**Hand-over after the visit to the home-fitness chain**

The chain wants an adjustable squat rack for people who lift alone at home. It stands free on the floor, holds a barbell at starting height and catches it lower down if a lift fails. Users differ in height and own different bars, so bar heights and upright spacing must both adjust, without tools and by one person.

- Volume: 10,000 a year.
- Load: bar and plates up to 120 kg, on either the starting or the safety supports. No yielding at 1.5 times that.
- Failed lifts: a 40 mm drop does no damage. A 200 mm drop is still caught.
- Bars: shafts 25 to 32 mm thick, 900 to 1,310 mm between collars.
- Bar height: from 750 mm or lower to 1,400 mm or higher, in steps of 170 mm at most.
- Width over the uprights: from 800 mm or less to 1,000 mm or more, in steps of 70 mm at most. Changing it takes a push of 200 N at most.
- Stability: empty, it stays up under a 100 N sideways push at the top, at any width.
- Room: at most 1.7 m wide, 1.2 m deep and 1.9 m high.
- Mass: 40 kg at most. It ships flat, no piece over 10 kg, and the buyer assembles it with ordinary spanners.
- Place: spare rooms and damp garages, 0 to 35 °C. It must not mark floors. Some buyers will fix it to concrete with M10 anchors.
- Cost: 120 euros at most, ex works.

Our maker is a mid-sized metal-furniture shop. It does laser cutting, press work, tube work, machining, welding and painting, and regularly buys castings, forgings, springs, rolled sections, plastic and rubber mouldings, plating and fasteners.

The designer's answer:

## What the bar does to the rack

I size for 136 kg, which leaves margin over the 120 kg asked. One pair of supports carries it, so each takes 136 × 9.81 / 2 = 667 N. There are four cases: this load at the far end of a support, 1.5 times it, a dropped bar, and a sideways push on the empty rack.

The sideways push is 100 N × 1.69 m = 169 Nm, and it shapes the layout.

## One rack, not two stands

| Question | Chosen | Alternative | Why it loses |
|---|---|---|---|
| Width | two side frames on a telescopic crossbar | two separate stands | a 25 kg stand resists only 245 N × 0.19 m = 47 Nm sideways |
| Bar height | catches hooked on fixed pegs | telescopic uprights | starting and safety heights could not be set separately |
| Holding a catch | its own weight and the bar's | a spring pin in each | four bought pins a rack, against the cost target |
| Side frame | upright, leg and brace in a triangle | post bolted to a base | 1 mm of play over bolts 90 mm apart becomes 16 mm at the top |

In the triangle the upright is held at two joints about 640 mm apart. The same 1 mm then gives about 2.3 mm at the top.

The crossbar sits low at the rear, leaving the front clear for the lifter. The front shoes reach well past the bar: at its worst it lies 252 mm in front of the uprights' middle, and the shoes reach 524 mm.

A welded side frame would exceed 10 kg, so uprights, legs, braces and rear feet are bolted together. The heaviest piece, an upright with its pegs, is about 7.7 kg.

## Catches that tighten under load

Each 100 × 40 × 2 upright has seven 16 mm pegs, 150 mm apart. Two 6 mm hook plates pass either side of the upright and drop over the peg's ends. A 50 mm arm between them leaves 5 mm of clearance a side. The user lifts a catch, draws it forward and hangs it on another peg.

With a 25 mm bar against the tip plate, 227 mm in front of the peg, the moment is 667 × 0.227 = 151 Nm. A pad 92 mm below the peg pushes on the upright with 151 / 0.092 = 1.6 kN. More load seats the catch harder.

Each peg end takes about 885 N, 8 mm from the wall: 7.1 Nm / 402 mm³ = 18 MPa. The hook crowns are the critical place. I estimate 100 MPa at 1.5 times the load and 317 MPa when 136 kg falls 50 mm, so they are S355 (yield 355 MPa).

The short pair holds the starting bar and the long pair catches a bar that comes down off line. Tip plates rise 33 mm above the pads, just over a 32 mm shaft.

## Legs that survive a drop

The front shoe carries about 600 N. At the upright, 600 × 0.459 = 275 Nm on a modulus of 6.4 cm³ gives 43 MPa. A 200 mm drop raises the moment to an estimated 1,790 Nm, or 280 MPa. With 1.5 mm walls that would be about 367 MPa, so legs stay 80 × 40 × 2 in S355.

## Sliding without rattling

A 70 × 30 tube runs in an 80 × 40 tube, between a nylon sleeve in the mouth and a plastic slider on the inner end. At the widest setting the tubes overlap by 171 mm.

A sprung 10 mm pin drops 7 mm into one of eight holes, 60 mm apart. A pin alone would rattle, so its threaded barrel also presses on the inner tube: 4 Nm / (0.185 × 18 mm) = 1.2 kN. This is one bought pull knob.

Nylon swells in a damp garage, so the outward stop lies 3 mm past the last hole.

To let one person push a frame along, the front shoes are hard plastic and only the rear pads are rubber. Rubber at both ends would drag with about 245 × 0.8 = 196 N before any friction in the guide. This way I expect about 170 N beside the crossbar.

## Making 10,000 a year

The cost target favours stock tube, blanked plates and one bought lock. Steel pieces are powder-coated after welding.

| Pieces | Material | Process and what it asks |
|---|---|---|
| Uprights, arms | S235 tube | saw and drill; plain cuts |
| Crossbars | S355 tube | saw and drill; weld seam to the rear |
| Legs, braces | S355 tube | mandrel-bend; one 140 mm radius, holes away from bends |
| Pegs | C10C wire | shear and head; weldable steel |
| Spacers | S235 tube | saw |
| Channels, flanges, clevises | 3 mm S235 | progressive die; inside radius equal to thickness |
| Rear feet | 2 mm S235 | roll-formed by a contractor; holes punched in the strip |
| Caps, end, foot, tip and back plates, packer | S235 sheet | blank; rounded corners |
| Hook plates | 6 mm S355 | blank |
| Knob boss | S235 bar | turn and tap; spigot locates it |
| Shoes, slider, sleeve, bolt caps | HDPE, PP, PA6, TPE | injection-mould; draft, even walls |
| Floor and catch pads | rubber | compression-mould; small barbs |
| Back pads | PVC sheet | steel-rule die |

Bought: the pull knob, tube plugs, M10 bolts, lock nuts and washers, two slider screws and four printed warning labels. The hexagon bolts and the nuts take the same 16 mm spanner.

## Putting it together

1. The shop welds and coats the pieces, then fits plugs, shoes, pads and the catches' labels.
2. The sleeve goes on the inner crossbar and is slid clear while the slider is screwed on. Both enter the outer tube, then the knob goes in.
3. The buyer bolts each brace to its rear foot, and each upright to its leg and brace.
4. Four carriage bolts a side clamp crossbar, brace and leg in one stack. Square holes stop them turning, so one spanner does.
5. All nuts are tightened to 15 Nm once the frame stands square. Caps go on and the catches are hung.

## Check against the brief

| Target | Verdict |
|---|---|
| 120 kg, and 1.5 times | to be tested; hooks, pegs, arms (1.5 × 151 Nm / 5.1 cm³ = 44 MPa of 235) and legs hold by calculation, uprights, braces, rear feet and welds are not worked out and must be before release, for both drops too |
| 40 mm drop | to be tested; hooks estimated below yield |
| 200 mm drop | to be tested; I expect the bar to be caught but the hooks to take a set; their bending past yield is still to be worked out, and the manual must have bent catches replaced |
| Bars | met: the rack measures 806 mm over its upper bolt caps at the narrowest; a 900 mm bar fits the two narrowest settings at every height, a 1,310 mm bar all of them (1,226 mm at the widest); 32 mm shafts lie behind 33 mm tips |
| Heights | met: 644 to 1,544 mm, steps of 150, against 750 to 1,400 and 170; no tools |
| Widths | met: 715 to 1,135 mm, steps of 60, against 800 to 1,000 and 70; locked by a hand knob |
| Push of 200 N | to be tested; about 170 N expected; this also decides whether one person is enough |
| Sideways push | met: at the narrowest, 490 N × 0.40 m = 196 Nm against 169 |
| Room | met: 1,536 × 1,070 × 1,689 mm against 1,700 × 1,200 × 1,900 |
| 40 kg | **missed: about 50 kg** |
| Ships flat, 10 kg a piece | met: the side frames unbolt, and the heaviest piece is 7.7 kg |
| Spanners | met: every hexagon the buyer turns is 16 mm |
| Damp, floors, anchors | coating in damp, and marks from the rubber pads, to be tested; anchors met, with 11 mm holes; 0 to 35 °C not shown, sleeve and slider must be tried in their tubes at both ends |
| 120 euros | not costed; stock tube, plain pegs and a single lock serve it; pieces and shop hours must be priced before release, and the hours for 10,000 a year set against the shop's capacity |

The frame tubes alone weigh 31 kg. Thinning the 2 mm walls to 1.5 mm would save about 7 kg, still miss the target, and cost the legs their drop margin. I keep the steel for now, but before release the rack must lose about 10 kg or the chain must agree to 50 kg.

Losing it also costs stability. Counted from the front shoes alone, the narrowest rack at 40 kg would resist only 392 N × 0.40 m = 157 Nm of the 169 Nm push. But the rear pads stand 0.13 m further out on each side, and the rack tips over the line from shoe to pad. Level with the uprights this line lies 0.46 m from the middle, and further back, where the centre of gravity is, it lies wider still. So the rack would resist at least 392 N × 0.46 m = 180 Nm, which leaves only 11 Nm to spare. Still to be worked out are the stresses in the uprights, braces and rear feet, which weigh 22 kg together, then lighter sections for them, and the stability again with their weights. The model has none of this yet.

Other trade-offs and open points:

- The hooks are 161 mm high, so two catches on one upright hang at least two pegs apart.
- A catch let go carelessly can hang on the very tip of its beak, 35 to 40 mm above its seat, and a bar laid on it there could pull it off the peg. Friction can hold any beak's tip on a round peg, so each catch carries a warning to push it back and down until both hooks sit on the peg, before a bar goes on it. It is a 56 × 36 mm label on the front of the tip plate, where the lifter sees it. A label can be ignored, so some of the risk stays. This is open: either the hooks get a latch, which the model lacks, or the chain must say whether the label is enough.
- The two upper nuts at each leg take a spanner but no socket.
- The sleeve may warp, so its fit needs checking on first samples.

design.py (build123d, millimetres) builds the pieces and their assembly, and ends with product, the parts list, where each made piece names the folder of its shop programs. Its other words: bodies: what moves as one, the first standing still; joins: how the copies of a body hold; joints: a tree, each at 0 in the pose drawn; after: joints that move first; holds_by: the pair that keeps a setting, or hand, or load; stops: copies that meet at the end of a range; order: each copy with the way it comes from, and how far; show: about six seconds of the product at work; comes_out: pulls right out; carries: the load of its use; yearly: how many are made in a year; spec: the ratings, loads, sizes and flows of such a product; aside: pushed off its place meanwhile.

FILE: design.py
"""Adjustable squat rack: two bolted side frames, a telescopic crossbar and four hook-on catches."""
from math import cos, radians, sin, tan

from build123d import *


# Stock
WALL = 2  # of every tube but the inner crossbar and the spacers
TUBE_R = 4  # stock tube has round corners, on legs, braces and crossbars too
SHEET, BEND_R = 3, 3  # brackets and end plates
FRAME_W, FRAME_H, FRAME_R = 80, 40, 140  # leg and brace, and their centre-line bend radius
U_IN = FRAME_W + 1  # room for coat and scatter; the wings stand as bent, before their bolts draw them in
U_OUT = U_IN + 2 * SHEET

# Uprights
HEIGHT, SPAN = 1689, 1095  # span: between the uprights' middles at the widest setting
UPRIGHT_W, UPRIGHT_D = 40, 100
PEG_D, PEG_L, PEG_Y, PEG_Z, PEG_PITCH, PEG_COUNT = 16, 85, -25, 707, 150, 7
SPACER_D, SPACER_WALL, PEG_CHAMFER, WELD_FIT = 16, 2.5, 1, 0.25  # wall, chamfer and play in the drilled holes
PEG_HOLE = PEG_D + WELD_FIT
PLUG_HEAD, PLUG_DEEP = 3, 17  # depth

# Legs
SLOPE, LEG_Y, LEG_FRONT, LEG_RISE, LEG_REAR = 30, -480, 196, 570, 188
LEG_CAP = [(-47, 0, 2), (47, 0, 2), (41, FRAME_H + 1, 2), (-41, FRAME_H + 1, 2)]  # outlines: x, y, corner radius
PLATE, PLATE_R, PLATE_T, PLATE_Y, ANCHOR_D, ANCHOR_Y = 124, 32, 4, -459, 11, -45
SHOE_RIM, SHOE_H, TREAD_PITCH, TREAD_COUNT = 6, 8, 12, 10
TREAD_DEEP, TREAD_R = 0.5, 2.5  # shallow grooves keep the sole's wall even, so that it cools flat
LIP, LIP_L, LIP_H = 0.6, 24, 2  # two lips of the shoe snap over the plate

# Braces and rear feet
LEAN, BRACE_BEND, BRACE_MID = 20, 50, 473  # mid: from the crossbar joint to the knee
BRACE_START = 9  # its square lower end stands clear of the clevis
FOOT_L, FOOT_Z, FOOT_LIP, NOTCH = 435, 9, 1, U_OUT + 0.5
FOOT_ARCS = [(18, 70), (65, 9), (47, 85), (50, 21)]  # half the section from below: angle, outer radius
ARC_FLAT = WALL  # between two arcs
FLOOR_PAD_L, FLOOR_PAD_W, FLOOR_PAD_X, FLOOR_STUDS = 64, 62, 162, (-16, 16)
STUD_HOLE, STUD_D, BARB_D, BARB_H = 8, 7.8, 9.4, 4  # rubber studs

# Bolted joints, M10; the lock nuts are tightened to 15 Nm, which the tubes bear behind their brackets
BOLT_D, BOLT_L, CARRIAGE_L, BOLT_THREAD, BOLT_AF, WASHER_D, WASHER_T = 10, 105, 65, 26, 16, 20, 2  # every tip passes its nut's nylon ring
BOLT_HOLE, BOLT_PITCH, CARRIAGE_X = 11, 90, 20
SQUARE_HOLE, NECK_HOLE = 11, 15  # the flange holds the square neck of DIN 603, the brace's rear wall clears it
CHANNEL_L, CHANNEL_H, CHANNEL_BOLT = 126, 38, SHEET + FRAME_H / 2  # 5 longer at each end, as land for the upright's weld
FLANGE_L, CLEVIS_L, CLEVIS_EYE = 120, 50, 19
CLEVIS_BOLTS = (23, 68)
VENT_D = 12  # in the middle of each bracket
CAP_D, CAP_H, CAP_BAND = 25, 22, 7
GRIP = 0.6  # a side, where the soft caps stretch over steel

# Crossbar
OUTER_L, INNER_W, INNER_H, INNER_L = 660, 70, 30, 680  # inner length
INNER_WALL, INNER_R = 3, 5  # in S355 both tubes bear the clamp: 1200 N from 4 Nm on the knob
BAR_END, BAR_MITRE = 37, 20  # each tube passes the middle of its brace, and is mitred there
BAR_Y = FRAME_H / 2 + SHEET + FRAME_W / 2
GAP = (FRAME_H - INNER_H) // 2
BAR_CAP = [(0, -35, 2), (89, -22, 6), (89, 22, 6), (0, 35, 2)]
PACKER_L, PACKER_H = 70, 22  # fills the gap between the inner tube and its flange
KNOB_X, INDEX_D, INDEX_SINK, INDEX_PITCH, INDEX_COUNT = 560, 11, 12, 60, 8

# Guide sleeve and slider; they fit all tube within EN 10219, cut with its weld seam in the rear narrow side
GUIDE_W, GUIDE_H, GUIDE_R = 74.7, 35, 3.5  # the outer tube's smallest bore is 74.8 x 35.1
RUN_W, RUN_H = 71, 30.8  # the largest inner tube, coated, is 70.9 x 30.7
SLIDER_W, SLIDER_H = 62.6, 22.8  # the inner tube's smallest bore is 62.7 x 22.9
SEAM_W, SEAM_H, LEAD_IN = 10, 1.5, 1.5  # room for the bead inside each tube; chamfer of the entering ends
SLEEVE_L, COLLAR, BARREL_HOLE = 168, 2, 21  # it stops the slider past the widest setting, also when its nylon has swollen
NUB_X, NUB_H, NUB_HOLE = 15, 1.4, 12
SLEEVE_SKIN, SLEEVE_WAIST, RIB, RUN_PITCH = 1.8, (COLLAR - SLEEVE_L) / 2, 2, (56, 18)  # ribs inside
SEAT_L, SEAT_H, SEAT_PITCH = 75, 0.45, 30  # ribs outside
SLIDER_HEAD, SLIDER_IN, SCREW_X, SCREW_L, SCREW_HOLE, SCREW_SINK = 12, 20, 10, 13, 3.2, 6.3  # for ISO 7050 ST2.9
PLAY, DRAFT = 0.3, 0.6  # of a moulding

# Locking knob, a bought pull knob in a welded boss; heights are above the outer crossbar
THREAD_D, THREAD_P, BOSS_D, BOSS_H, SPIGOT_D, SPIGOT_L = 18, 1.5, 32, 16, 22, WALL  # M18 x 1.5
BOSS_HOLE = SPIGOT_D + WELD_FIT
BARREL_AF, HEX_Z, BARREL_TOP, RELIEF_D, PIN_D, PIN_TIP, PULL = 19, 19, 31, 15.5, 10, -12, 8
KNOB_D, SKIRT_D, LID_D, KNOB_LOW, KNOB_RIM, KNOB_TOP, KNOB_LOBES = 54, 42, 28, 13, 39, 44, 6

# Catches, about the middle of the hook's seat
HOOK_T, SEAT = 6, PEG_D / 2 + 0.5  # in S355 the crowns stay elastic when 136 kg fall 50 onto the long catches
BEAK = [(28.5, -12, 30), (21, -30, 5), (12.5, -30, 5), (SEAT, -10, 30)]  # its inner edge is so steep that a catch let go early slides home
HOOK = [(-40.5, 32, 31.5), (28.5, 32, 31.5), *BEAK, (SEAT, SEAT, SEAT),
        (-SEAT, SEAT, SEAT), (-SEAT, -27, 20), (48, -129, 39.5), (-30.5, -129, 39.5), (-126, -70, 15.5), (-26, -70, 10)]
ARM, ARM_Z, SHORT_ARM, LONG_ARM, TIP_T, TIP_LEAN, TIP_DROP = 50, -92, 93, 203, 4, 10, 31
TIP_ARCS = [(16, 108), (76, 7), (24, 166), (64, 22)]
PAD_W, PAD_T, SHORT_PAD, LONG_PAD, PAD_Y = 41, 5, 89, 200, 4  # for barbell shafts of 25 to 32
SHORT_STUDS, LONG_STUDS = (20, 70), (25, 100, 175)  # from the pad's rear end
BACK, BACK_PAD_W, BACK_PAD_H, BACK_PAD_T = ARM - 2, 40, 44, 1.5  # close the arm and slide on the upright
LABEL_W, LABEL_H, LABEL_T, LABEL_Y = 56, 36, 0.2, 36  # the warning; its middle lies this far above the tip plate's lower edge
SHORT_PEG, LONG_PEG = 5, 0  # the pegs in use, from the lowest
UNHOOK_LIFT, UNHOOK_TIP, UNHOOK_ABOUT = 24, 13, (400, 220)  # the hand's path off a peg, as one lift and one turn
OVER_TOP, UNDER_PEGS = 500, -250  # where one catch is held while the other passes

LOW = (Align.CENTER, Align.CENTER, Align.MIN)
HIGH = (Align.CENTER, Align.CENTER, Align.MAX)


def polar(length, angle):
    return Vector(length * cos(radians(angle)), length * sin(radians(angle)))


def egg(arcs, grow=0):
    """Corners of a rounded triangle that stands on the origin, from the arcs of its right half."""
    at, heading, half = Vector(0, -grow), 0, []
    for angle, radius in arcs:
        reach = (radius + grow) * tan(radians(angle / 2))
        corner = at + polar(reach, heading)
        half.append((corner, radius + grow))
        heading += angle
        at = corner + polar(reach + ARC_FLAT, heading)
    right = [(p.X - at.X, p.Y, r) for p, r in half]
    return right + [(-x, y, r) for x, y, r in reversed(right)]


def on_clevis(along, across=0):
    return tuple(Vector(0, SHEET) + polar(along, 90 - LEAN) + polar(across, -LEAN))[:2]


def rectangle(w, h, r):
    return [(-w / 2, -h / 2, r), (w / 2, -h / 2, r), (w / 2, h / 2, r), (-w / 2, h / 2, r)]


PACKER, BACK_PLATE, FOOT_PLATE = rectangle(PACKER_L, PACKER_H, 3), rectangle(BACK, BACK, 3), rectangle(PLATE, PLATE, PLATE_R)
SQUARE, BACK_PAD = rectangle(SQUARE_HOLE, SQUARE_HOLE, 0.8), rectangle(BACK_PAD_W, BACK_PAD_H, 4)

# The wings of the three brackets, from the web's outer face
CHANNEL_WING = [(CHANNEL_L / 2, CHANNEL_H, 12), (-CHANNEL_L / 2, CHANNEL_H, 12)]
FLANGE_WING = [(FLANGE_L / 2, 10, 4), (0, 25, 200), (-FLANGE_L / 2, 10, 4)]
CLEVIS_WING = [(CLEVIS_L / 2, 8, 3), *[(*on_clevis(CLEVIS_BOLTS[1] + CLEVIS_EYE, s * CLEVIS_EYE), CLEVIS_EYE - 0.5) for s in (1, -1)], (-CLEVIS_L / 2, 8, 3)]
CHANNEL_HOLES = [(s * BOLT_PITCH / 2, CHANNEL_BOLT) for s in (-1, 1)]
CLEVIS_HOLES = [on_clevis(s) for s in CLEVIS_BOLTS]
FLANGE_HOLES = [(a * BOLT_PITCH / 2, b * CARRIAGE_X) for a in (-1, 1) for b in (-1, 1)]

# Places that follow from the sizes, in the left side frame
CROWN_TURN, CROWN_R = FOOT_ARCS[-1]
CROWN_Z = max(z for _, z, _ in egg(FOOT_ARCS)) - CROWN_R  # the middle of its arcs
CLEVIS_Z = FOOT_Z + CROWN_Z + CROWN_R * cos(radians(CROWN_TURN))
LEG_AT = Pos(0, LEG_Y, SHOE_H + FRAME_H / 2)
LEG_KNEE = Vector(LEG_FRONT, 0) + polar(LEG_RISE, SLOPE)
LEG_END = Pos(0, LEG_KNEE.X + LEG_REAR, LEG_KNEE.Y) * Rot(LEAN, 0, 0)  # on the leg
JOINT = LEG_AT * LEG_END * Pos(0, SHEET + FRAME_H / 2, 0)  # where the crossbar meets the brace
BRACE_LOW = (JOINT.position.Z - CLEVIS_Z - SHEET) / cos(radians(LEAN))
BRACE_AT = JOINT * Pos(0, 0, -BRACE_LOW)
BRACE_TOP = ((JOINT * Pos(0, 0, BRACE_MID)).position.Y - UPRIGHT_D / 2 - SHEET) / sin(radians(LEAN + BRACE_BEND))
BRACE_END = Pos(0, 0, BRACE_LOW + BRACE_MID) * Rot(BRACE_BEND, 0, 0) * Pos(0, 0, BRACE_TOP) * Rot(90 - LEAN - BRACE_BEND, 0, 0)  # on the brace
FOOT_AT = Pos(0, BRACE_AT.position.Y, FOOT_Z)
UPRIGHT_Z = LEG_AT.position.Z + (-LEG_Y - LEG_FRONT) * tan(radians(SLOPE)) + CHANNEL_BOLT / cos(radians(SLOPE))
UPRIGHT_L = HEIGHT - PLUG_HEAD - UPRIGHT_Z
TURN = Rot(0, 0, 90)
CHANNELS = [Pos(0, 0, UPRIGHT_Z) * Rot(180 + SLOPE, 0, 0) * TURN, BRACE_AT * BRACE_END * TURN]
CLEVIS_AT = Pos(0, BRACE_AT.position.Y, CLEVIS_Z) * Rot(0, 0, -90)
CROSS_BOLTS = [(at * Pos(x, 0, z)).position for at, holes in zip([*CHANNELS, CLEVIS_AT], [CHANNEL_HOLES, CHANNEL_HOLES, CLEVIS_HOLES]) for x, z in holes]
FLANGES = [JOINT * Pos(0, s * (FRAME_H / 2 + SHEET), 0) * Rot(90 * s, 0, 0) * TURN for s in (-1, 1)]  # leg's, crossbar's
PEGS = [Vector(0, PEG_Y, PEG_Z + k * PEG_PITCH) for k in range(PEG_COUNT)]
LEG_HOLES = [p - LEG_AT.position for p in CROSS_BOLTS[:2]]
UPRIGHT_HOLES = [p - Vector(0, 0, UPRIGHT_Z) for p in PEGS + CROSS_BOLTS[2:4]]
INDEX_X = [KNOB_X - (SPAN + BAR_END - INNER_L) + k * INDEX_PITCH for k in range(INDEX_COUNT)]
BOSS_X = KNOB_X + BAR_END
SCREW_SEATS = [Rot(a, 0, 0) * Pos(SCREW_X, 0, INNER_H / 2) for a in (0, 180)]
MITRES = [Pos(x, -FRAME_W / 2, 0) * Rot(0, 0, a) * Plane.YZ.location for x, a in ((0, -BAR_MITRE), (INNER_L, BAR_MITRE))]  # on the outer and the inner tube
ARM_Y = -UPRIGHT_D / 2 - PEG_Y - BACK_PAD_T - SHEET


# Features that several pieces share
def outline(corners):
    """A face from its corners (x, y, radius)."""
    arcs = []
    for before, (x, y, radius), after in zip(corners[-1:] + corners, corners, corners[1:] + corners[:1]):
        at = Vector(x, y)
        back, on = [(Vector(c[:2]) - at).normalized() for c in (before, after)]
        reach = radius / tan(radians(back.get_angle(on) / 2))
        arcs.append((at + back * reach, at + on * reach, -back))
    with BuildSketch() as face:
        with BuildLine():
            for (start, end, heading), following in zip(arcs, arcs[1:] + arcs[:1]):
                if start != end:
                    TangentArc(start, end, tangent=heading)
                if end != following[0]:
                    Line(end, following[0])
        make_face()
    return face.sketch


def tube_section(w, h, wall=WALL, radius=TUBE_R):
    with BuildSketch() as section:
        RectangleRounded(w, h, radius)
        RectangleRounded(w - 2 * wall, h - 2 * wall, radius - wall, mode=Mode.SUBTRACT)
    return section.sketch


def plate(corners, thickness=SHEET):
    with BuildPart() as flat:
        extrude(outline(corners), thickness, dir=(0, 0, 1))
    return flat.part


def bracket(wing, holes=()):
    """A U that fits over the frame tube: its web lies on z = 0, its bends run along x."""
    half = wing[0][0]
    with BuildPart() as u:
        with BuildSketch(Plane.YZ):
            RectangleRounded(U_OUT, 200, BEND_R + SHEET, align=(Align.CENTER, Align.MIN))
            offset(amount=-SHEET, mode=Mode.SUBTRACT)
        extrude(amount=100, both=True)
        with BuildSketch(Plane.XZ):
            add(outline([(-half, 0, 0), (half, 0, 0), *wing]))
            for hole in holes:
                with Locations(hole):
                    Circle(BOLT_HOLE / 2, mode=Mode.SUBTRACT)
        extrude(amount=U_OUT, both=True, mode=Mode.INTERSECT)
        Hole(VENT_D / 2)
    return u.part


def turned(*points):
    """A solid about z from the corners of its half section (radius, height, and a corner radius where it has one)."""
    with BuildPart() as solid:
        with BuildSketch(Plane.XZ):
            add(outline([(*p, 0)[:3] for p in points]))
        revolve(axis=Axis.Z)
    return solid.part


def stud():
    """A barbed stud that passes through a tube's wall."""
    neck = WALL + 0.1
    return turned((0, -1), (STUD_D / 2, -1), (STUD_D / 2, neck), (BARB_D / 2, neck), (BARB_D / 2, neck + 0.5), (3, neck + BARB_H), (0, neck + BARB_H))


# Upright
def make_upright():
    with BuildPart() as tube:
        with BuildSketch(Plane.XY.offset(UPRIGHT_L)):
            add(tube_section(UPRIGHT_W, UPRIGHT_D))
        extrude(amount=-UPRIGHT_L - UPRIGHT_D)
        split(bisect_by=Plane(Rot(SLOPE, 0, 0)))
        with Locations(*UPRIGHT_HOLES):
            Cylinder(PEG_HOLE / 2, 2 * UPRIGHT_W, rotation=(0, 90, 0), mode=Mode.SUBTRACT)
    return tube.part


def make_peg():
    with BuildPart() as peg:
        Cylinder(PEG_D / 2, PEG_L)
        chamfer(peg.edges().filter_by(GeomType.CIRCLE), PEG_CHAMFER)
    return peg.part


def make_spacer():
    """Passes through the upright and fills the brace's wider channel."""
    with BuildPart() as spacer:
        Cylinder(SPACER_D / 2, FRAME_W)
        Hole(SPACER_D / 2 - SPACER_WALL)
    return spacer.part


def make_channel():
    return bracket(CHANNEL_WING, CHANNEL_HOLES)


# Leg
def make_leg():
    with BuildPart() as leg:
        with BuildLine(mode=Mode.PRIVATE) as path:
            FilletPolyline((0, 0), (LEG_FRONT, 0), LEG_KNEE, LEG_KNEE + (LEG_REAR + FRAME_H, 0), radius=FRAME_R)
        with BuildSketch(Plane.XZ):
            add(tube_section(FRAME_W, FRAME_H))
        sweep(path=Plane.YZ * path.wire())
        split(bisect_by=Plane(LEG_END * Rot(90, 0, 0)))
        with Locations(*LEG_HOLES):
            Cylinder(BOLT_HOLE / 2, U_OUT, rotation=(0, 90, 0), mode=Mode.SUBTRACT)
    return leg.part


def make_leg_cap():
    return plate(LEG_CAP)


def make_foot_plate():
    with BuildPart() as foot:
        add(plate(FOOT_PLATE, PLATE_T))
        with Locations((0, ANCHOR_Y)):  # for an M10 floor anchor
            Hole(ANCHOR_D / 2)
    return foot.part


def make_flange():
    with BuildPart() as flange:
        add(bracket(FLANGE_WING))
        with BuildSketch():
            with Locations(*FLANGE_HOLES):
                add(outline(SQUARE))
        extrude(amount=SHEET, mode=Mode.SUBTRACT)
    return flange.part


def shoe_windows():
    """Under the lips, for the mould."""
    with BuildPart() as windows:
        with BuildSketch(Plane.XY.offset(SHOE_H + PLAY)):
            with GridLocations(PLATE + 2 * PLAY - 3, 0, 2, 1):
                Rectangle(3, LIP_L + 1)
        extrude(amount=-SHOE_H - PLAY, taper=-2)
    return windows.part


def make_shoe():
    """Hard, with a bevelled sole: it glides when the width is set, and the rubber floor pads keep the rack in place."""
    size, floor, edge = PLATE + 2 * SHOE_RIM, SHOE_H - PLATE_T, PLATE / 2
    with BuildPart() as shoe:
        with BuildSketch(Plane.XY.offset(floor)) as plan:
            RectangleRounded(size, size, PLATE_R + SHOE_RIM)
        extrude(amount=PLATE_T, taper=DRAFT)
        extrude(plan.sketch, -floor, taper=35)
        with BuildSketch(Plane.XY.offset(floor)):
            RectangleRounded(PLATE + 2 * PLAY, PLATE + 2 * PLAY, PLATE_R + PLAY)
        extrude(amount=PLATE_T, taper=-DRAFT, mode=Mode.SUBTRACT)
        with BuildSketch(Plane.XZ.offset(-LIP_L / 2)):
            Polygon((edge - LIP, SHOE_H), (edge + 4, SHOE_H), (edge + 3, SHOE_H + LIP_H), (edge + PLAY, SHOE_H + LIP_H), (edge - LIP, SHOE_H + 0.8), align=None)
            mirror(about=Plane.YZ)
        extrude(amount=LIP_L)
        add(shoe_windows(), mode=Mode.SUBTRACT)
        with Locations((0, ANCHOR_Y, floor)):
            Cone(ANCHOR_D / 2 + 0.1, ANCHOR_D / 2, floor, align=HIGH, mode=Mode.SUBTRACT)
        with Locations((0, 0, TREAD_DEEP - TREAD_R)), GridLocations(TREAD_PITCH, 0, TREAD_COUNT, 1):
            Cylinder(TREAD_R, 2 * size, rotation=(90, 0, 0), mode=Mode.SUBTRACT)
    return shoe.part


# Brace and rear foot
def make_brace():
    knee = Vector(0, BRACE_LOW + BRACE_MID)
    with BuildPart() as brace:
        with BuildLine(mode=Mode.PRIVATE) as path:
            FilletPolyline((0, BRACE_START), knee, knee + polar(BRACE_TOP + FRAME_H, 90 + BRACE_BEND), radius=FRAME_R)
        with BuildSketch(Plane.XY.offset(BRACE_START)):
            add(tube_section(FRAME_W, FRAME_H))
        sweep(path=Plane.YZ * path.wire())
        split(bisect_by=Plane(BRACE_END), keep=Keep.BOTTOM)
        with Locations(*[(0, 0, s) for s in CLEVIS_BOLTS]):
            Cylinder(BOLT_HOLE / 2, U_OUT, rotation=(0, 90, 0), mode=Mode.SUBTRACT)
        with Locations(*[(x, 0, BRACE_LOW + z) for z, x in FLANGE_HOLES]):
            Cylinder(BOLT_HOLE / 2, FRAME_H, align=LOW, rotation=(90, 0, 0), mode=Mode.SUBTRACT)
            Cylinder(NECK_HOLE / 2, FRAME_H, align=HIGH, rotation=(90, 0, 0), mode=Mode.SUBTRACT)
    return brace.part


def make_rear_foot():
    """Rolled from strip; the welded seam along its crown is left out"""
    with BuildPart() as foot:
        with BuildSketch(Plane.YZ):
            add(outline(egg(FOOT_ARCS)))
            add(outline(egg(FOOT_ARCS, -WALL)), mode=Mode.SUBTRACT)
        extrude(amount=FOOT_L / 2, both=True)
        with BuildSketch(Plane.YZ):  # the crown is notched for the clevis, square to the wall
            root = Vector(ARC_FLAT, CROWN_Z)
            tip = root + polar(2 * CROWN_R, 90 - CROWN_TURN)
            Polygon(root, tip, (-tip.X, tip.Y), (-root.X, root.Y), align=None)
        extrude(amount=NOTCH / 2, both=True, mode=Mode.SUBTRACT)
        with Locations(*[(s * FLOOR_PAD_X + x, 0, 0) for s in (-1, 1) for x in FLOOR_STUDS]):
            Cylinder(STUD_HOLE / 2, 4 * WALL, mode=Mode.SUBTRACT)
    return foot.part


def make_foot_end():
    return plate(egg(FOOT_ARCS, FOOT_LIP))


def make_clevis():
    return bracket(CLEVIS_WING, CLEVIS_HOLES)


def make_floor_pad():
    with BuildPart() as pad:
        with BuildSketch() as plan:
            RectangleRounded(FLOOR_PAD_L, FLOOR_PAD_W, 5)
        extrude(amount=-FOOT_Z, taper=12)
        extrude(plan.sketch, FOOT_Z)
        with BuildSketch(Plane.YZ):
            add(outline(egg(FOOT_ARCS)))
        extrude(amount=FLOOR_PAD_L, both=True, mode=Mode.SUBTRACT)
        with Locations(*[(x, 0) for x in FLOOR_STUDS]):
            add(stud())
    return pad.part


# Crossbar
def make_outer_bar():
    with BuildPart() as bar:
        with BuildSketch(Plane.YZ):
            add(tube_section(FRAME_W, FRAME_H))
        extrude(amount=OUTER_L)
        split(bisect_by=Plane(MITRES[0]))
        with Locations((BOSS_X, 0, 0)):
            Cylinder(BOSS_HOLE / 2, FRAME_H, align=LOW, mode=Mode.SUBTRACT)
        with Locations((OUTER_L - NUB_X, 0, 0)):
            Hole(NUB_HOLE / 2)
    return bar.part

def make_inner_bar():
    with BuildPart() as bar:
        with BuildSketch(Plane.YZ):
            add(tube_section(INNER_W, INNER_H, INNER_WALL, INNER_R))
        extrude(amount=INNER_L)
        split(bisect_by=Plane(MITRES[1]), keep=Keep.BOTTOM)
        with Locations(*[(x, 0, INNER_H / 2) for x in INDEX_X]):
            CounterSinkHole(INDEX_D / 2, INDEX_SINK / 2, 2 * INNER_WALL, 90)
        with Locations(*SCREW_SEATS):
            CounterSinkHole(SCREW_HOLE / 2, SCREW_SINK / 2, 2 * INNER_WALL, 90)
    return bar.part


def make_bar_end():
    return plate(BAR_CAP)


def make_packer():
    return plate(PACKER, GAP)


def make_boss():
    bore, spigot, out = THREAD_D / 2, SPIGOT_D / 2, BOSS_D / 2
    return turned((bore, -SPIGOT_L), (spigot, -SPIGOT_L), (spigot, 0), (out, 0), (out, BOSS_H - 1), (out - 1, BOSS_H), (bore + 0.5, BOSS_H), (bore, BOSS_H - 0.5))


def drafted_block(x0, x1, w, h):
    """A moulded block that lies along the crossbar, parted at z = 0."""
    with BuildPart() as block:
        with BuildSketch(Pos((x0 + x1) / 2, 0)):
            Rectangle(x1 - x0, w)
        extrude(amount=h / 2, both=True, taper=DRAFT)
        fillet([e for e in block.edges().filter_by(Axis.X) if abs(e.center().Z) > 1], GUIDE_R)
    return block.part

def sleeve_bore():
    """Widens from its waist to both ends; the slit takes the outer tube's bead, the flare leads the inner tube in."""
    with BuildPart() as bore:
        with BuildSketch(Plane.YZ.offset(SLEEVE_WAIST)):
            RectangleRounded(GUIDE_W - 2 * SLEEVE_SKIN, GUIDE_H - 2 * SLEEVE_SKIN, GUIDE_R - 1)
        extrude(amount=SLEEVE_L / 2 + 25, both=True, taper=-DRAFT)
        with BuildSketch(Plane.YZ.offset(SLEEVE_WAIST)):
            with Locations((-GUIDE_W / 2, 0)):
                Rectangle(SEAM_W, SEAM_W)
        extrude(amount=SLEEVE_L / 2 + 25, both=True, taper=-DRAFT)
    return bore.part


def make_sleeve():
    """A slit bush in the outer tube's mouth at x = 0. The inner tube runs on ribs near its corners; between them the skin springs, on ribs that centre it"""
    nub = NUB_HOLE / 2 - PLAY / 2
    with BuildPart() as sleeve:
        add(drafted_block(-SLEEVE_L, 1, GUIDE_W, GUIDE_H))
        with BuildSketch(Plane.YZ):  # the collar lies flat on the tube's mouth
            RectangleRounded(FRAME_W - 1, FRAME_H - 1, GUIDE_R)
        extrude(amount=COLLAR)
        add(sleeve_bore(), mode=Mode.SUBTRACT)
        with BuildPart() as ribs:
            with GridLocations(0, RUN_PITCH[0], 1, 2):
                Box(SLEEVE_L, RIB, GUIDE_H - 1, align=(Align.MAX, Align.CENTER, Align.CENTER))
            with Locations(*[(0, 0, s * RUN_PITCH[1] / 2) for s in (-1, 1)]):
                Box(SLEEVE_L, GUIDE_W - 1, RIB, align=(Align.MAX, Align.CENTER, Align.CENTER))
            Box(2 * SLEEVE_L, RUN_W, RUN_H, mode=Mode.SUBTRACT)
            with BuildSketch(Plane.YZ.offset(-4 * LEAD_IN)):
                Rectangle(RUN_W, RUN_H)
            extrude(amount=4 * LEAD_IN, taper=-15, mode=Mode.SUBTRACT)
        with BuildPart(mode=Mode.PRIVATE) as seat:
            with BuildSketch(Plane.XZ):
                Trapezoid(SEAT_L, SEAT_H, 5, 90, align=(Align.MAX, Align.MIN))
            extrude(amount=RIB / 2, both=True)
        with BuildSketch():  # windows for the barrel, and round each sprung tab
            with Locations((BOSS_X - OUTER_L, 0)):
                Circle(BARREL_HOLE / 2)
            with Locations((-NUB_X - 4, 0)):
                Rectangle(26, 18)
            with Locations((-NUB_X - 5, 0)):
                Rectangle(24, 14, mode=Mode.SUBTRACT)
        extrude(amount=FRAME_H, both=True, mode=Mode.SUBTRACT)
        with BuildPart(mode=Mode.PRIVATE) as barb:
            Cylinder(nub, NUB_H, align=LOW)
            split(bisect_by=Plane(Pos(-nub, 0, 0.1) * Rot(0, -12, 0)), keep=Keep.BOTTOM)
        with Locations(*[Rot(a, 0, 0) * Pos(0, 0, GUIDE_H / 2) for a in (0, 180)]):
            add([Pos(-NUB_X, 0) * barb.part, *[Pos(0, s * SEAT_PITCH / 2) * seat.part for s in (-1, 1)]])
    return sleeve.part


def seam_grooves():
    """Along one narrow side of the slider's head and spigot."""
    with BuildPart() as grooves:
        for x0, x1, across in ((-SLIDER_HEAD, 0, GUIDE_W), (0, SLIDER_IN, SLIDER_W)):
            with Locations((x0, SEAM_H - across / 2)):
                Box(x1 - x0, FRAME_W, SEAM_W, align=(Align.MIN, Align.MAX, Align.CENTER))
    return grooves.part


def make_slider():
    """Its spigot lies in the inner tube's end at x = 0, its head runs in the outer tube"""
    rib = 2.5
    with BuildPart() as slider:
        add(drafted_block(-SLIDER_HEAD, 0, GUIDE_W, GUIDE_H))
        add(drafted_block(-1, SLIDER_IN, SLIDER_W, SLIDER_H))
        chamfer([e for e in slider.edges() if not 1 - SLIDER_HEAD < e.center().X < SLIDER_IN - 1 and abs(e.center().Z) > 1], LEAD_IN)
        add(seam_grooves(), mode=Mode.SUBTRACT)
        with BuildSketch(Plane.XY.offset(rib / 2)):
            for x0, x1, across in ((-SLIDER_HEAD, 0, GUIDE_W), (-rib / 2, SLIDER_IN, SLIDER_W)):
                with Locations(((x0 + x1) / 2, 0)):
                    RectangleRounded(x1 - x0 - 2 * rib, across - 2 * GUIDE_R, 1)
            Rectangle(4 * SLIDER_IN, rib, mode=Mode.SUBTRACT)
            with Locations((SCREW_X, 0)):
                Circle(3.3, mode=Mode.SUBTRACT)
        pockets = extrude(amount=GUIDE_H / 2, taper=-DRAFT, mode=Mode.SUBTRACT)
        mirror(pockets, Plane.XY, mode=Mode.SUBTRACT)
        with Locations(*[Rot(a, 0, 0) * Pos(SCREW_X, 0, SLIDER_H / 2) for a in (0, 180)]):
            Cone(1.05, 1.2, (SLIDER_H - rib) / 2, align=HIGH, mode=Mode.SUBTRACT)  # pilot for ST2.9
    return slider.part


# Catches
def make_hook_plate():
    return plate(HOOK, HOOK_T)


def arm(length, studs):
    with BuildPart() as tube:
        with BuildSketch(Plane.XZ):
            add(tube_section(ARM, ARM))
        extrude(amount=length + ARM)
        split(bisect_by=Plane(Pos(0, -length, 0) * Rot(90 + TIP_LEAN, 0, 0)), keep=Keep.BOTTOM)
        with Locations(*[(0, -PAD_Y - y, 0) for y in studs]):
            Cylinder(STUD_HOLE / 2, ARM, align=LOW, mode=Mode.SUBTRACT)
    return tube.part


def pad(length, studs):
    with BuildPart() as rubber:
        with BuildSketch():
            RectangleRounded(PAD_W, length, 5, align=(Align.CENTER, Align.MAX))
        extrude(amount=PAD_T)
        fillet(rubber.edges().group_by(Axis.Z)[-1], 1.5)
        with Locations(*[(0, -y) for y in studs]):
            add(stud(), rotation=(180, 0, 0))
    return rubber.part


def make_short_arm():
    return arm(SHORT_ARM, SHORT_STUDS)


def make_long_arm():
    return arm(LONG_ARM, LONG_STUDS)


def make_short_pad():
    return pad(SHORT_PAD, SHORT_STUDS)


def make_long_pad():
    return pad(LONG_PAD, LONG_STUDS)


def make_tip_plate():
    return plate(egg(TIP_ARCS), TIP_T)


def make_back_plate():
    return plate(BACK_PLATE)


def make_back_pad():
    return plate(BACK_PAD, BACK_PAD_T)


def make_bolt_cap():
    """A ring in its mouth grips the washer, and its bore the corners of the hexagon, inside"""
    band, mouth, bore = CAP_D / 2, WASHER_D / 2, BOLT_AF / 2 / cos(radians(30)) - GRIP
    outer, roof = band - 0.6, CAP_H - 2.2
    waist = CAP_H - outer
    with BuildPart() as cap:
        with BuildSketch(Plane.XZ):
            with BuildLine():
                Polyline((outer, waist), (outer + 0.1, CAP_BAND), (band - 0.1, CAP_BAND), (band, 0), (mouth + 0.2, 0), (mouth - GRIP, 0.9),
                         (mouth - GRIP, WASHER_T), (bore, WASHER_T + 1))
                FilletPolyline((bore, WASHER_T + 1), (bore - 0.2, roof), (0, roof), radius=7)
                CenterArc((0, waist), outer, 0, 90)
                Line((0, roof), (0, CAP_H))
            make_face()
        revolve(axis=Axis.Z)
    return cap.part


# Bought parts
def hexagon(af, height):
    with BuildPart() as head:
        with BuildSketch():
            RegularPolygon(af / 2, 6, major_radius=False)
        extrude(amount=height)
        c = af / 16
        add(turned((0, 0), (af / 2, 0), (af / 2 + 2.5 * c, 2 * c), (af / 2 + 2.5 * c, height - 2 * c), (af / 2, height), (0, height)), mode=Mode.INTERSECT)
    return head.part


def make_bolt():
    with BuildPart() as bolt:
        add(hexagon(BOLT_AF, 6.4))
        Cylinder(BOLT_D / 2, BOLT_L, align=HIGH)
        chamfer(bolt.edges().sort_by(Axis.Z)[0], 0.6)
    return bolt.part


def make_carriage_bolt():
    head, high, neck, shank, thread = 24, 5, 6, 9, BOLT_THREAD
    dome = (head**2 / 4 + high**2) / (2 * high)
    with BuildPart() as bolt:
        with Locations((0, 0, high - dome)):
            Sphere(dome)
        split(bisect_by=Plane.XY)
        Box(BOLT_D, BOLT_D, neck, align=HIGH)
        Cylinder(shank / 2, CARRIAGE_L - thread, align=HIGH)
        with Locations((0, 0, thread - CARRIAGE_L)):
            Cylinder(BOLT_D / 2, thread, align=HIGH)
        chamfer(bolt.edges().sort_by(Axis.Z)[0], 0.9)
    return bolt.part


def make_nut():
    body, height = 8.4, 11.4
    with BuildPart() as nut:
        add(hexagon(BOLT_AF, body))
        with Locations((0, 0, body)):
            Cone(0.47 * BOLT_AF, 0.4 * BOLT_AF, height - body, align=LOW)
        Hole(BOLT_D / 2)
    return nut.part


def make_washer():
    return turned((5.25, 0), (WASHER_D / 2, 0), (WASHER_D / 2, WASHER_T), (5.25, WASHER_T))


def make_screw():
    return turned((0, -SCREW_L), (0.3, -SCREW_L), (1.45, 2.3 - SCREW_L), (1.45, -1.7), (2.75, -0.4), (2.75, 0), (0, 0))


def make_barrel():
    """The pull knob's threaded body; it screws down in the boss until its nose clamps the inner tube"""
    r, nose = THREAD_D / 2, -GAP
    with BuildPart() as barrel:
        add(turned((0, nose), (r - 1, nose), (r, nose + 1), (r, BOSS_H), (RELIEF_D / 2, BOSS_H), (RELIEF_D / 2, HEX_Z), (0, HEX_Z)))
        with BuildSketch(Plane.XY.offset(HEX_Z)):
            RegularPolygon(BARREL_AF / 2, 6, major_radius=False)
        extrude(amount=BARREL_TOP - HEX_Z)
        Hole(PIN_D / 2 + 0.05)
    return barrel.part


def make_knob():
    """The pull knob's lobed grip and its sprung pin; the grip slides on the barrel's hexagon and turns it."""
    skirt, rim, lid, room, pin = SKIRT_D / 2, KNOB_D / 2, LID_D / 2, BOSS_D / 2 + 2, PIN_D / 2
    with BuildPart() as knob:
        add(turned((0, HEX_Z), (room, HEX_Z), (room, KNOB_LOW), (skirt, KNOB_LOW), (skirt + 0.5, KNOB_RIM - 1), (rim - 2, KNOB_RIM - 1), (skirt + 1, KNOB_TOP, 2),
                   (lid + 1, KNOB_TOP), (lid, KNOB_TOP - 1), (0, KNOB_TOP - 1)))
        with BuildPart(mode=Mode.PRIVATE) as lobe:
            for z, reach, wide in ((KNOB_LOW + 3, skirt + 1.5, 10), (KNOB_RIM, rim - 0.5, 14), (KNOB_TOP - 0.5, skirt + 1.5, 13)):
                with BuildSketch(Plane.XY.offset(z)):
                    with Locations((reach, 0)):
                        RectangleRounded(reach - room - 0.5, wide, 1.8, align=(Align.MAX, Align.CENTER))
            loft(ruled=True)
        with PolarLocations(0, KNOB_LOBES):
            add(lobe.part)
        with BuildSketch(Plane.XY.offset(BARREL_TOP)):
            RegularPolygon(BARREL_AF / 2 + PLAY / 2, 6, major_radius=False)
        extrude(amount=-BARREL_TOP, mode=Mode.SUBTRACT)
        add(turned((0, PIN_TIP), (pin - LEAD_IN, PIN_TIP), (pin, PIN_TIP + LEAD_IN), (pin, BARREL_TOP), (0, BARREL_TOP)))
    return knob.part


def make_top_plug():
    def layer(inset, z, height):
        return Pos(0, 0, z) * plate(rectangle(UPRIGHT_W - 2 * inset, UPRIGHT_D - 2 * inset, max(TUBE_R - inset, 0.5)), height)

    with BuildPart() as plug:
        add(layer(0, 0, PLUG_HEAD))
        fillet(plug.edges().group_by(Axis.Z)[-1], 1)
        add(layer(WALL + 1.2, -PLUG_DEEP, PLUG_DEEP))
        add([layer(WALL - 0.045, -4 * k, 0.9) for k in range(1, 5)])  # the ribs as the tube has bent them back
        add(layer(WALL + 2.8, -PLUG_DEEP, PLUG_DEEP), mode=Mode.SUBTRACT)
    return plug.part


def make_warning_label():
    """Sticks to the front of a tip plate; its print is left out"""
    return plate(rectangle(LABEL_W, LABEL_H, 3), LABEL_T)


# Places of the copies
SIDES = [Pos(0, 0, 0), Pos(SPAN, 0, 0)]
ACROSS, UPRIGHT, FLIP = Plane.YZ.location, Plane.XZ.location, Rot(180, 0, 0)
HEAD_SEATS = [Pos(p) * ACROSS * Pos(0, 0, U_OUT / 2) for p in CROSS_BOLTS]
NUT_SEATS = [Pos(p) * ACROSS * FLIP * Pos(0, 0, U_OUT / 2) for p in CROSS_BOLTS] + [FLANGES[0] * Pos(x, y, 0) * FLIP for x, y in FLANGE_HOLES]
ON_WASHER = Pos(0, 0, WASHER_T)
OUTER_AT = JOINT * Pos(-BAR_END, BAR_Y, 0)
INNER_AT = JOINT * Pos(SPAN + BAR_END - INNER_L, BAR_Y, 0)
KNOB_AT = JOINT * Pos(KNOB_X, BAR_Y, FRAME_H / 2)
CATCHES = [Pos(PEGS[k]) * Pos(0, 0, PEG_D / 2 - SEAT) for k in (SHORT_PEG, LONG_PEG)]
ARMS = [at * Pos(0, ARM_Y, ARM_Z) for at in CATCHES]
TIPS = [at * Pos(0, -length, 0) * Rot(90 + TIP_LEAN, 0, 0) * Pos(0, -TIP_DROP, 0) for at, length in zip(ARMS, (SHORT_ARM, LONG_ARM))]


def both(piece, *places):
    """The copies in the left side frame, then those in the right."""
    return [side * at * piece for side in SIDES for at in places]


if __name__ == "__main__":
    bar_end, screw = make_bar_end(), make_screw()
    assembly = Compound(children=[
        *both(make_upright(), Pos(0, 0, UPRIGHT_Z)),  # Upright
        *both(make_peg(), *[Pos(p) * ACROSS for p in PEGS]),  # Peg
        *both(make_spacer(), *[Pos(p) * ACROSS for p in CROSS_BOLTS[2:4]]),  # Spacer
        *both(make_channel(), *CHANNELS),  # Channel
        *both(make_top_plug(), Pos(0, 0, HEIGHT - PLUG_HEAD)),  # Top plug
        *both(make_leg(), LEG_AT),  # Leg
        *both(make_leg_cap(), Pos(0, LEG_Y, SHOE_H) * UPRIGHT),  # Leg cap
        *both(make_foot_plate(), Pos(0, PLATE_Y, SHOE_H - PLATE_T)),  # Foot plate
        *both(make_shoe(), Pos(0, PLATE_Y, 0)),  # Shoe
        *both(make_flange(), *FLANGES),  # Flange
        *both(make_brace(), BRACE_AT),  # Brace
        *both(make_rear_foot(), FOOT_AT),  # Rear foot
        *both(make_foot_end(), *[FOOT_AT * Pos(x, 0, 0) * ACROSS for x in (-FOOT_L / 2 - SHEET, FOOT_L / 2)]),  # Foot end
        *both(make_clevis(), CLEVIS_AT),  # Clevis
        *both(make_floor_pad(), *[FOOT_AT * Pos(s * FLOOR_PAD_X, 0, 0) for s in (-1, 1)]),  # Floor pad
        OUTER_AT * make_outer_bar(),  # Outer crossbar-1
        INNER_AT * make_inner_bar(),  # Inner crossbar-1
        *[at * bar_end for at in (OUTER_AT * MITRES[0] * Pos(0, 0, -SHEET), INNER_AT * MITRES[1])],  # Crossbar end
        JOINT * Pos(SPAN, BAR_Y - INNER_W / 2, 0) * UPRIGHT * make_packer(),  # Packer-1
        OUTER_AT * Pos(OUTER_L, 0, 0) * FLIP * make_sleeve(),  # Guide sleeve-1
        INNER_AT * FLIP * make_slider(),  # Slider-1
        *[INNER_AT * at * screw for at in SCREW_SEATS],  # Slider screw
        KNOB_AT * make_boss(),  # Boss-1
        KNOB_AT * make_barrel(),  # Barrel-1
        KNOB_AT * make_knob(),  # Knob-1
        *both(make_hook_plate(), *[at * Pos(x, 0, 0) * ACROSS for at in CATCHES for x in (-ARM / 2 - HOOK_T, ARM / 2)]),  # Hook plate
        *both(make_short_arm(), ARMS[0]),  # Short arm
        *both(make_long_arm(), ARMS[1]),  # Long arm
        *both(make_short_pad(), ARMS[0] * Pos(0, -PAD_Y, ARM / 2)),  # Short pad
        *both(make_long_pad(), ARMS[1] * Pos(0, -PAD_Y, ARM / 2)),  # Long pad
        *both(make_tip_plate(), *TIPS),  # Tip plate
        *both(make_back_plate(), *[at * Pos(0, SHEET, 0) * UPRIGHT for at in ARMS]),  # Back plate
        *both(make_back_pad(), *[at * Pos(0, SHEET + BACK_PAD_T, 0) * UPRIGHT for at in ARMS]),  # Back pad
        *both(make_warning_label(), *[at * Pos(0, LABEL_Y, TIP_T) for at in TIPS]),  # Warning label
        *both(make_bolt(), *[at * ON_WASHER for at in HEAD_SEATS]),  # Bolt
        *both(make_carriage_bolt(), *[FLANGES[1] * Pos(x, y, 0) * FLIP for x, y in FLANGE_HOLES]),  # Carriage bolt
        *both(make_washer(), *HEAD_SEATS, *NUT_SEATS),  # Washer
        *both(make_nut(), *[at * ON_WASHER for at in NUT_SEATS]),  # Nut
        *both(make_bolt_cap(), *HEAD_SEATS, *NUT_SEATS),  # Bolt cap
    ])


# The product: copies, joins and the order of work
def of(name, side, count=1):
    """The names of a piece's copies in one side frame."""
    return [f"{name}-{side * count + k + 1}" for k in range(count)]


def way(at, x=0, y=0, z=1):
    return tuple((at * Pos(x, y, z)).position - at.position)


def put(copies, source=None, travel=60):
    return {"put": copies, "from": source, "travel": travel} if source else {"put": copies}


def group(name, *steps):
    return {"group": name, "steps": list(steps)}


def join(kind, base, *copies):
    return [[copy, base, kind] for copy in copies]


UP, DOWN, LEFT, RIGHT, FRONT, REAR = (0, 0, 1), (0, 0, -1), (-1, 0, 0), (1, 0, 0), (0, -1, 0), (0, 1, 0)
BRACE_UP, BRACE_REAR, BRACE_FRONT = way(JOINT), way(JOINT, 0, 1, 0), way(JOINT, 0, -1, 0)
BRACE_DOWN, SLOPE_UP, SLOPE_DOWN = way(JOINT, z=-1), way(CHANNELS[0], z=-1), way(CHANNELS[0])
joins, weldments, frames, closing, bodies, catch_joints = [], [], [], [], {"left frame": []}, []  # all welds are MIG

for side, hand in enumerate(("left", "right")):
    upright, plug, leg, cap, sole, shoe, brace, foot, clevis = [f"{name}-{side + 1}" for name in ("Upright", "Top plug", "Leg", "Leg cap", "Foot plate", "Shoe", "Brace", "Rear foot", "Clevis")]
    pegs, spacers, channels, flanges = of("Peg", side, PEG_COUNT), of("Spacer", side, 2), of("Channel", side, 2), of("Flange", side, 2)
    ends, pads, bolts, carriage = of("Foot end", side, 2), of("Floor pad", side, 2), of("Bolt", side, 6), of("Carriage bolt", side, 4)
    washers, nuts, caps = of("Washer", side, 16), of("Nut", side, 10), of("Bolt cap", side, 16)
    bodies[f"{hand} frame"] = [upright, plug, leg, cap, sole, shoe, brace, foot, clevis, *pegs, *spacers, *channels, *flanges, *ends, *pads, *bolts, *carriage, *washers, *nuts, *caps]
    joins += join("weld", upright, *pegs, *spacers, channels[0]) + join("weld", leg, cap, sole, flanges[0])
    joins += join("weld", brace, channels[1]) + join("weld", foot, *ends, clevis)
    joins += join("press", upright, plug) + join("snap", sole, shoe) + join("snap", foot, *pads) + [[*pair, "press"] for pair in zip(caps + caps, bolts + nuts + washers)]
    weldments += [  # each is powder-coated between its last weld and its first rubber or plastic piece
        group(f"{hand} upright", put([upright]), put(pegs + spacers, RIGHT, 100), put(channels[:1], SLOPE_DOWN), put([plug], UP)),
        group(f"{hand} leg", put([leg]), put([cap], FRONT), put(flanges[:1], BRACE_REAR), put([sole], DOWN), put([shoe], DOWN)),
        group(f"{hand} brace", put([brace]), put(channels[1:], FRONT)),
        group(f"{hand} foot", put([foot]), put(ends[:1], LEFT), put(ends[1:], RIGHT), put([clevis], UP), put(pads, DOWN))]
    frames.append(group(f"{hand} side", put([f"@{hand} foot"]), put([f"@{hand} brace"], BRACE_UP, 120), put([f"@{hand} leg"], BRACE_FRONT), put([f"@{hand} upright"], SLOPE_UP, 120),
                        put(washers[:6], RIGHT), put(bolts, RIGHT, 120), put(washers[6:12], LEFT), put(nuts[:6], LEFT)))
    closing += [put(carriage, BRACE_REAR, 80), put(washers[12:], BRACE_FRONT, 20), put(nuts[6:], BRACE_FRONT, 20),
                put(caps[:6], RIGHT), put(caps[6:12], LEFT), put(caps[12:], BRACE_FRONT, 20)]
    for k, (size, peg, reach, other, aside) in enumerate((("Short", SHORT_PEG, [-SHORT_PEG * PEG_PITCH, OVER_TOP], "long", UNDER_PEGS),
                                                          ("Long", LONG_PEG, [UNDER_PEGS, (PEG_COUNT - 1) * PEG_PITCH + UNHOOK_LIFT], "short", OVER_TOP))):
        name, tube, rubber = f"{hand} {size.lower()} catch", f"{size} arm-{side + 1}", f"{size} pad-{side + 1}"
        hooks, (tip, back, cushion, label) = of("Hook plate", 2 * side + k, 2), [f"{piece}-{2 * side + k + 1}" for piece in ("Tip plate", "Back plate", "Back pad", "Warning label")]
        bodies[name] = [tube, rubber, *hooks, tip, back, cushion, label]
        joins += join("weld", tube, back, tip, *hooks) + join("snap", tube, rubber) + join("glue", back, cushion) + join("glue", tip, label)
        weldments.append(group(name, put([tube]), put([back], REAR), put([tip], FRONT), put(hooks[:1], LEFT), put(hooks[1:], RIGHT), put([rubber], UP), put([cushion], REAR, 80), put([label], FRONT)))
        closing.append({"put": [f"@{name}"], "path": [(0, 0, UNHOOK_LIFT - 1), (0, -22, 42), (0, -80, 0)]})
        # A catch has no guide or pivot: it hangs on any peg by its weight, also while the width is set, and a hand lifts it off and carries it
        catch_joints.append({"name": name, "type": "turn-slide", "on": f"{hand} frame", "moves": name, "at": tuple(PEGS[peg] + (side * SPAN, *UNHOOK_ABOUT)), "axis": UP, "about": LEFT,
                             "range": {"slide": reach, "turn": [0, UNHOOK_TIP]}, "loose": True,
                             "after": {f"{hand} {other} catch.slide": aside, f"{hand} {other} catch.turn": UNHOOK_TIP, f"{name}.slide": UNHOOK_LIFT, f"{name}.turn": UNHOOK_TIP}})

SCREWS = ["Slider screw-1", "Slider screw-2"]
bodies["right frame"] += ["Inner crossbar-1", "Crossbar end-2", "Packer-1", "Slider-1", *SCREWS]
bodies |= {"barrel": ["Barrel-1"], "plunger": ["Knob-1"]}
joins += join("weld", "Outer crossbar-1", "Flange-2", "Crossbar end-1", "Boss-1") + join("weld", "Inner crossbar-1", "Packer-1", "Crossbar end-2")
joins += join("weld", "Flange-2", "Crossbar end-1") + join("weld", "Flange-4", "Packer-1", "Crossbar end-2")
joins += join("snap", "Outer crossbar-1", "Guide sleeve-1")
CLOSED = OUTER_L - BAR_END + COLLAR + PACKER_L / 2 - SPAN
OPEN = OUTER_L - BAR_END - SLEEVE_L - (SPAN + BAR_END - INNER_L)


def made(material, finish, *names, **more):
    return {name: {"folder": name.lower().replace(" ", "_"), "material": material, "finish": finish, **more} for name in names}


def thread(male, d, pitch, start, end):
    return [{"male": male, "d": d, "pitch": pitch, "from": [0, 0, start], "to": [0, 0, end]}]


STEEL, STRONG_STEEL, POWDER = "mild steel S235", "structural steel S355", "light grey paint"
PULL_KNOB = "screw-down pull knob (pop pin) M18 x 1.5, pin 10, travel 8, spring 17 to 32 N"
product = {
    "name": "Adjustable squat rack",
    "yearly": 10000,
    "pieces": {
        **made(STEEL, POWDER, "Upright", "Spacer", "Channel", "Leg cap", "Foot plate", "Flange", "Rear foot", "Foot end", "Clevis",
               "Crossbar end", "Packer", "Short arm", "Long arm", "Tip plate", "Back plate"),
        **made(STRONG_STEEL, POWDER, "Leg", "Brace", "Outer crossbar", "Inner crossbar", "Hook plate"),
        **made("cold-heading steel C10C", POWDER, "Peg"),
        **made(STEEL, POWDER, "Boss", threads=thread(False, THREAD_D, THREAD_P, -SPIGOT_L, BOSS_H)),
        **made("rubber", "black rubber", "Floor pad", "Short pad", "Long pad"),
        **made("HDPE", "black plastic", "Shoe"),
        **made("PVC", "black plastic", "Back pad"),
        **made("PP", "black plastic", "Slider"),
        **made("PA6", "black plastic", "Guide sleeve"),
        **made("TPE", "black plastic", "Bolt cap"),
        "Barrel": {"bought": PULL_KNOB, "material": "zinc steel", "finish": "zinc steel", "grams": 50, "threads": thread(True, THREAD_D, THREAD_P, -GAP, BOSS_H)},
        "Knob": {"bought": PULL_KNOB, "material": "steel pin, zinc plated, with a plastic grip", "finish": "black plastic", "grams": 50},
        "Top plug": {"bought": "tube end plug for tube 100 x 40 x 1-2.5", "material": "polyethylene", "finish": "black plastic", "grams": 19},
        "Warning label": {"bought": "self-adhesive label 56 x 36, printed yellow on black: Push back and down until both hooks sit on the peg, before a bar goes on",
                          "material": "PVC", "finish": "black plastic", "grams": 0.6},
        "Bolt": {"bought": "hexagon bolt M10 x 105, class 8.8, zinc plated", "material": "zinc steel", "finish": "zinc steel", "grams": 76,
                 "threads": thread(True, BOLT_D, 1.5, -BOLT_L, BOLT_THREAD - BOLT_L)},
        "Carriage bolt": {"bought": "carriage bolt M10 x 65, DIN 603, class 4.6, zinc plated", "material": "zinc steel", "finish": "zinc steel", "grams": 44,
                          "threads": thread(True, BOLT_D, 1.5, -CARRIAGE_L, BOLT_THREAD - CARRIAGE_L)},
        "Washer": {"bought": "ISO7089 M10"},
        "Nut": {"bought": "ISO7040 M10"},
        "Slider screw": {"bought": "countersunk tapping screw ST2.9 x 13, ISO 7050, zinc plated", "material": "zinc steel", "finish": "zinc steel", "grams": 0.6,
                         "threads": thread(True, 2.9, -1.1, -INNER_WALL, -SCREW_L)},
    },
    "bodies": bodies,
    "joins": joins,
    "joints": [
        {"name": "clamp", "type": "screw", "on": "left frame", "moves": "barrel", "at": tuple(KNOB_AT.position), "axis": BRACE_UP, "pitch": THREAD_P, "range": [0, 360 * (GAP + BOSS_H) / THREAD_P], "comes_out": True},
        {"name": "pull", "type": "slide", "on": "barrel", "moves": "plunger", "at": tuple(KNOB_AT.position), "axis": BRACE_UP, "range": [0, PULL]},
        {"name": "width", "type": "slide", "on": "left frame", "moves": "right frame", "at": tuple(INNER_AT.position), "axis": RIGHT, "range": [CLOSED, OPEN],
         "after": {"clamp": 360, "pull": PULL}, "holds_by": ["Knob-1", "Inner crossbar-1"]},
        *catch_joints,
    ],
    "stops": [
        {"joint": "clamp", "at": 0, "between": ["Barrel-1", "Inner crossbar-1"]},  # it goes on about half a turn, until the sleeve's play is out
        {"joint": "pull", "at": 0, "between": ["Knob-1", "Barrel-1"]},
        {"joint": "width", "at": CLOSED, "between": ["Packer-1", "Guide sleeve-1"]},
        {"joint": "width", "at": OPEN, "between": ["Slider-1", "Guide sleeve-1"]},
        *[{"joint": joint["name"] + ".turn", "at": 0, "between": [f"Back pad-{k + 1}", f"Upright-{k // 2 + 1}"]} for k, joint in enumerate(catch_joints)],
    ],
    "order": [
        *weldments,
        group("outer bar", put(["Outer crossbar-1"]), put(["Boss-1"], BRACE_UP), put(["Crossbar end-1"], LEFT), put(["Flange-2"], BRACE_FRONT)),
        group("inner bar", put(["Inner crossbar-1"]), put(["Packer-1"], BRACE_FRONT), put(["Crossbar end-2"], RIGHT), put(["Flange-4"], BRACE_FRONT),
              put(["Guide sleeve-1"], LEFT, 200), put(["Slider-1"], LEFT),
              *[put([screw], source, 20) | {"aside": {"Guide sleeve-1": (40, 0, 0)}} for screw, source in zip(SCREWS, (BRACE_UP, BRACE_DOWN))]),
        group("crossbar", put(["@outer bar"]), put(["@inner bar"], RIGHT, 200), put(["Barrel-1", "Knob-1"], BRACE_UP)),
        *frames,
        put(["@left side"]), put(["@crossbar"], BRACE_REAR), put(["@right side"], BRACE_FRONT), *closing,  # all nuts stay hand-tight until the frame stands square
    ],
    "show": [
        *[{"move": {f"{hand} {size} catch.{motion}": value + step * carried for hand in ("left", "right") for size, step in (("short", -PEG_PITCH), ("long", PEG_PITCH))}, "seconds": seconds}
          for motion, value, carried, seconds in (("slide", UNHOOK_LIFT, 0, 0.3), ("turn", UNHOOK_TIP, 0, 0.5), ("slide", UNHOOK_LIFT, 1, 0.8), ("turn", 0, 0, 0.5), ("slide", 0, 1, 0.3))],
        {"move": {"clamp": 360}, "seconds": 0.8},
        {"move": {"pull": PULL}, "seconds": 0.4},
        {"move": {"width": -(INDEX_COUNT - 1) * INDEX_PITCH}, "seconds": 1.6},
        {"move": {"pull": 0}, "seconds": 0.3},
        {"move": {"clamp": 0}, "seconds": 0.7},
    ],
    # One bar of 136 kg lies on the short pair or on the long pair, never on both
    "carries": [{"on": ["Short pad-1", "Short pad-2"], "newtons": 1334}, {"on": ["Long pad-1", "Long pad-2"], "newtons": 1334}],
    "spec": {"size": [SPAN + FOOT_L + 2 * SHEET, 1070, HEIGHT],
             "loads": [{"on": "Long pad-1", "newtons": 667, "way": DOWN, "at": tuple((ARMS[1] * Pos(0, 20 - LONG_ARM, ARM / 2 + PAD_T)).position)}, {"joint": "clamp", "newton_metres": 4}]},
}
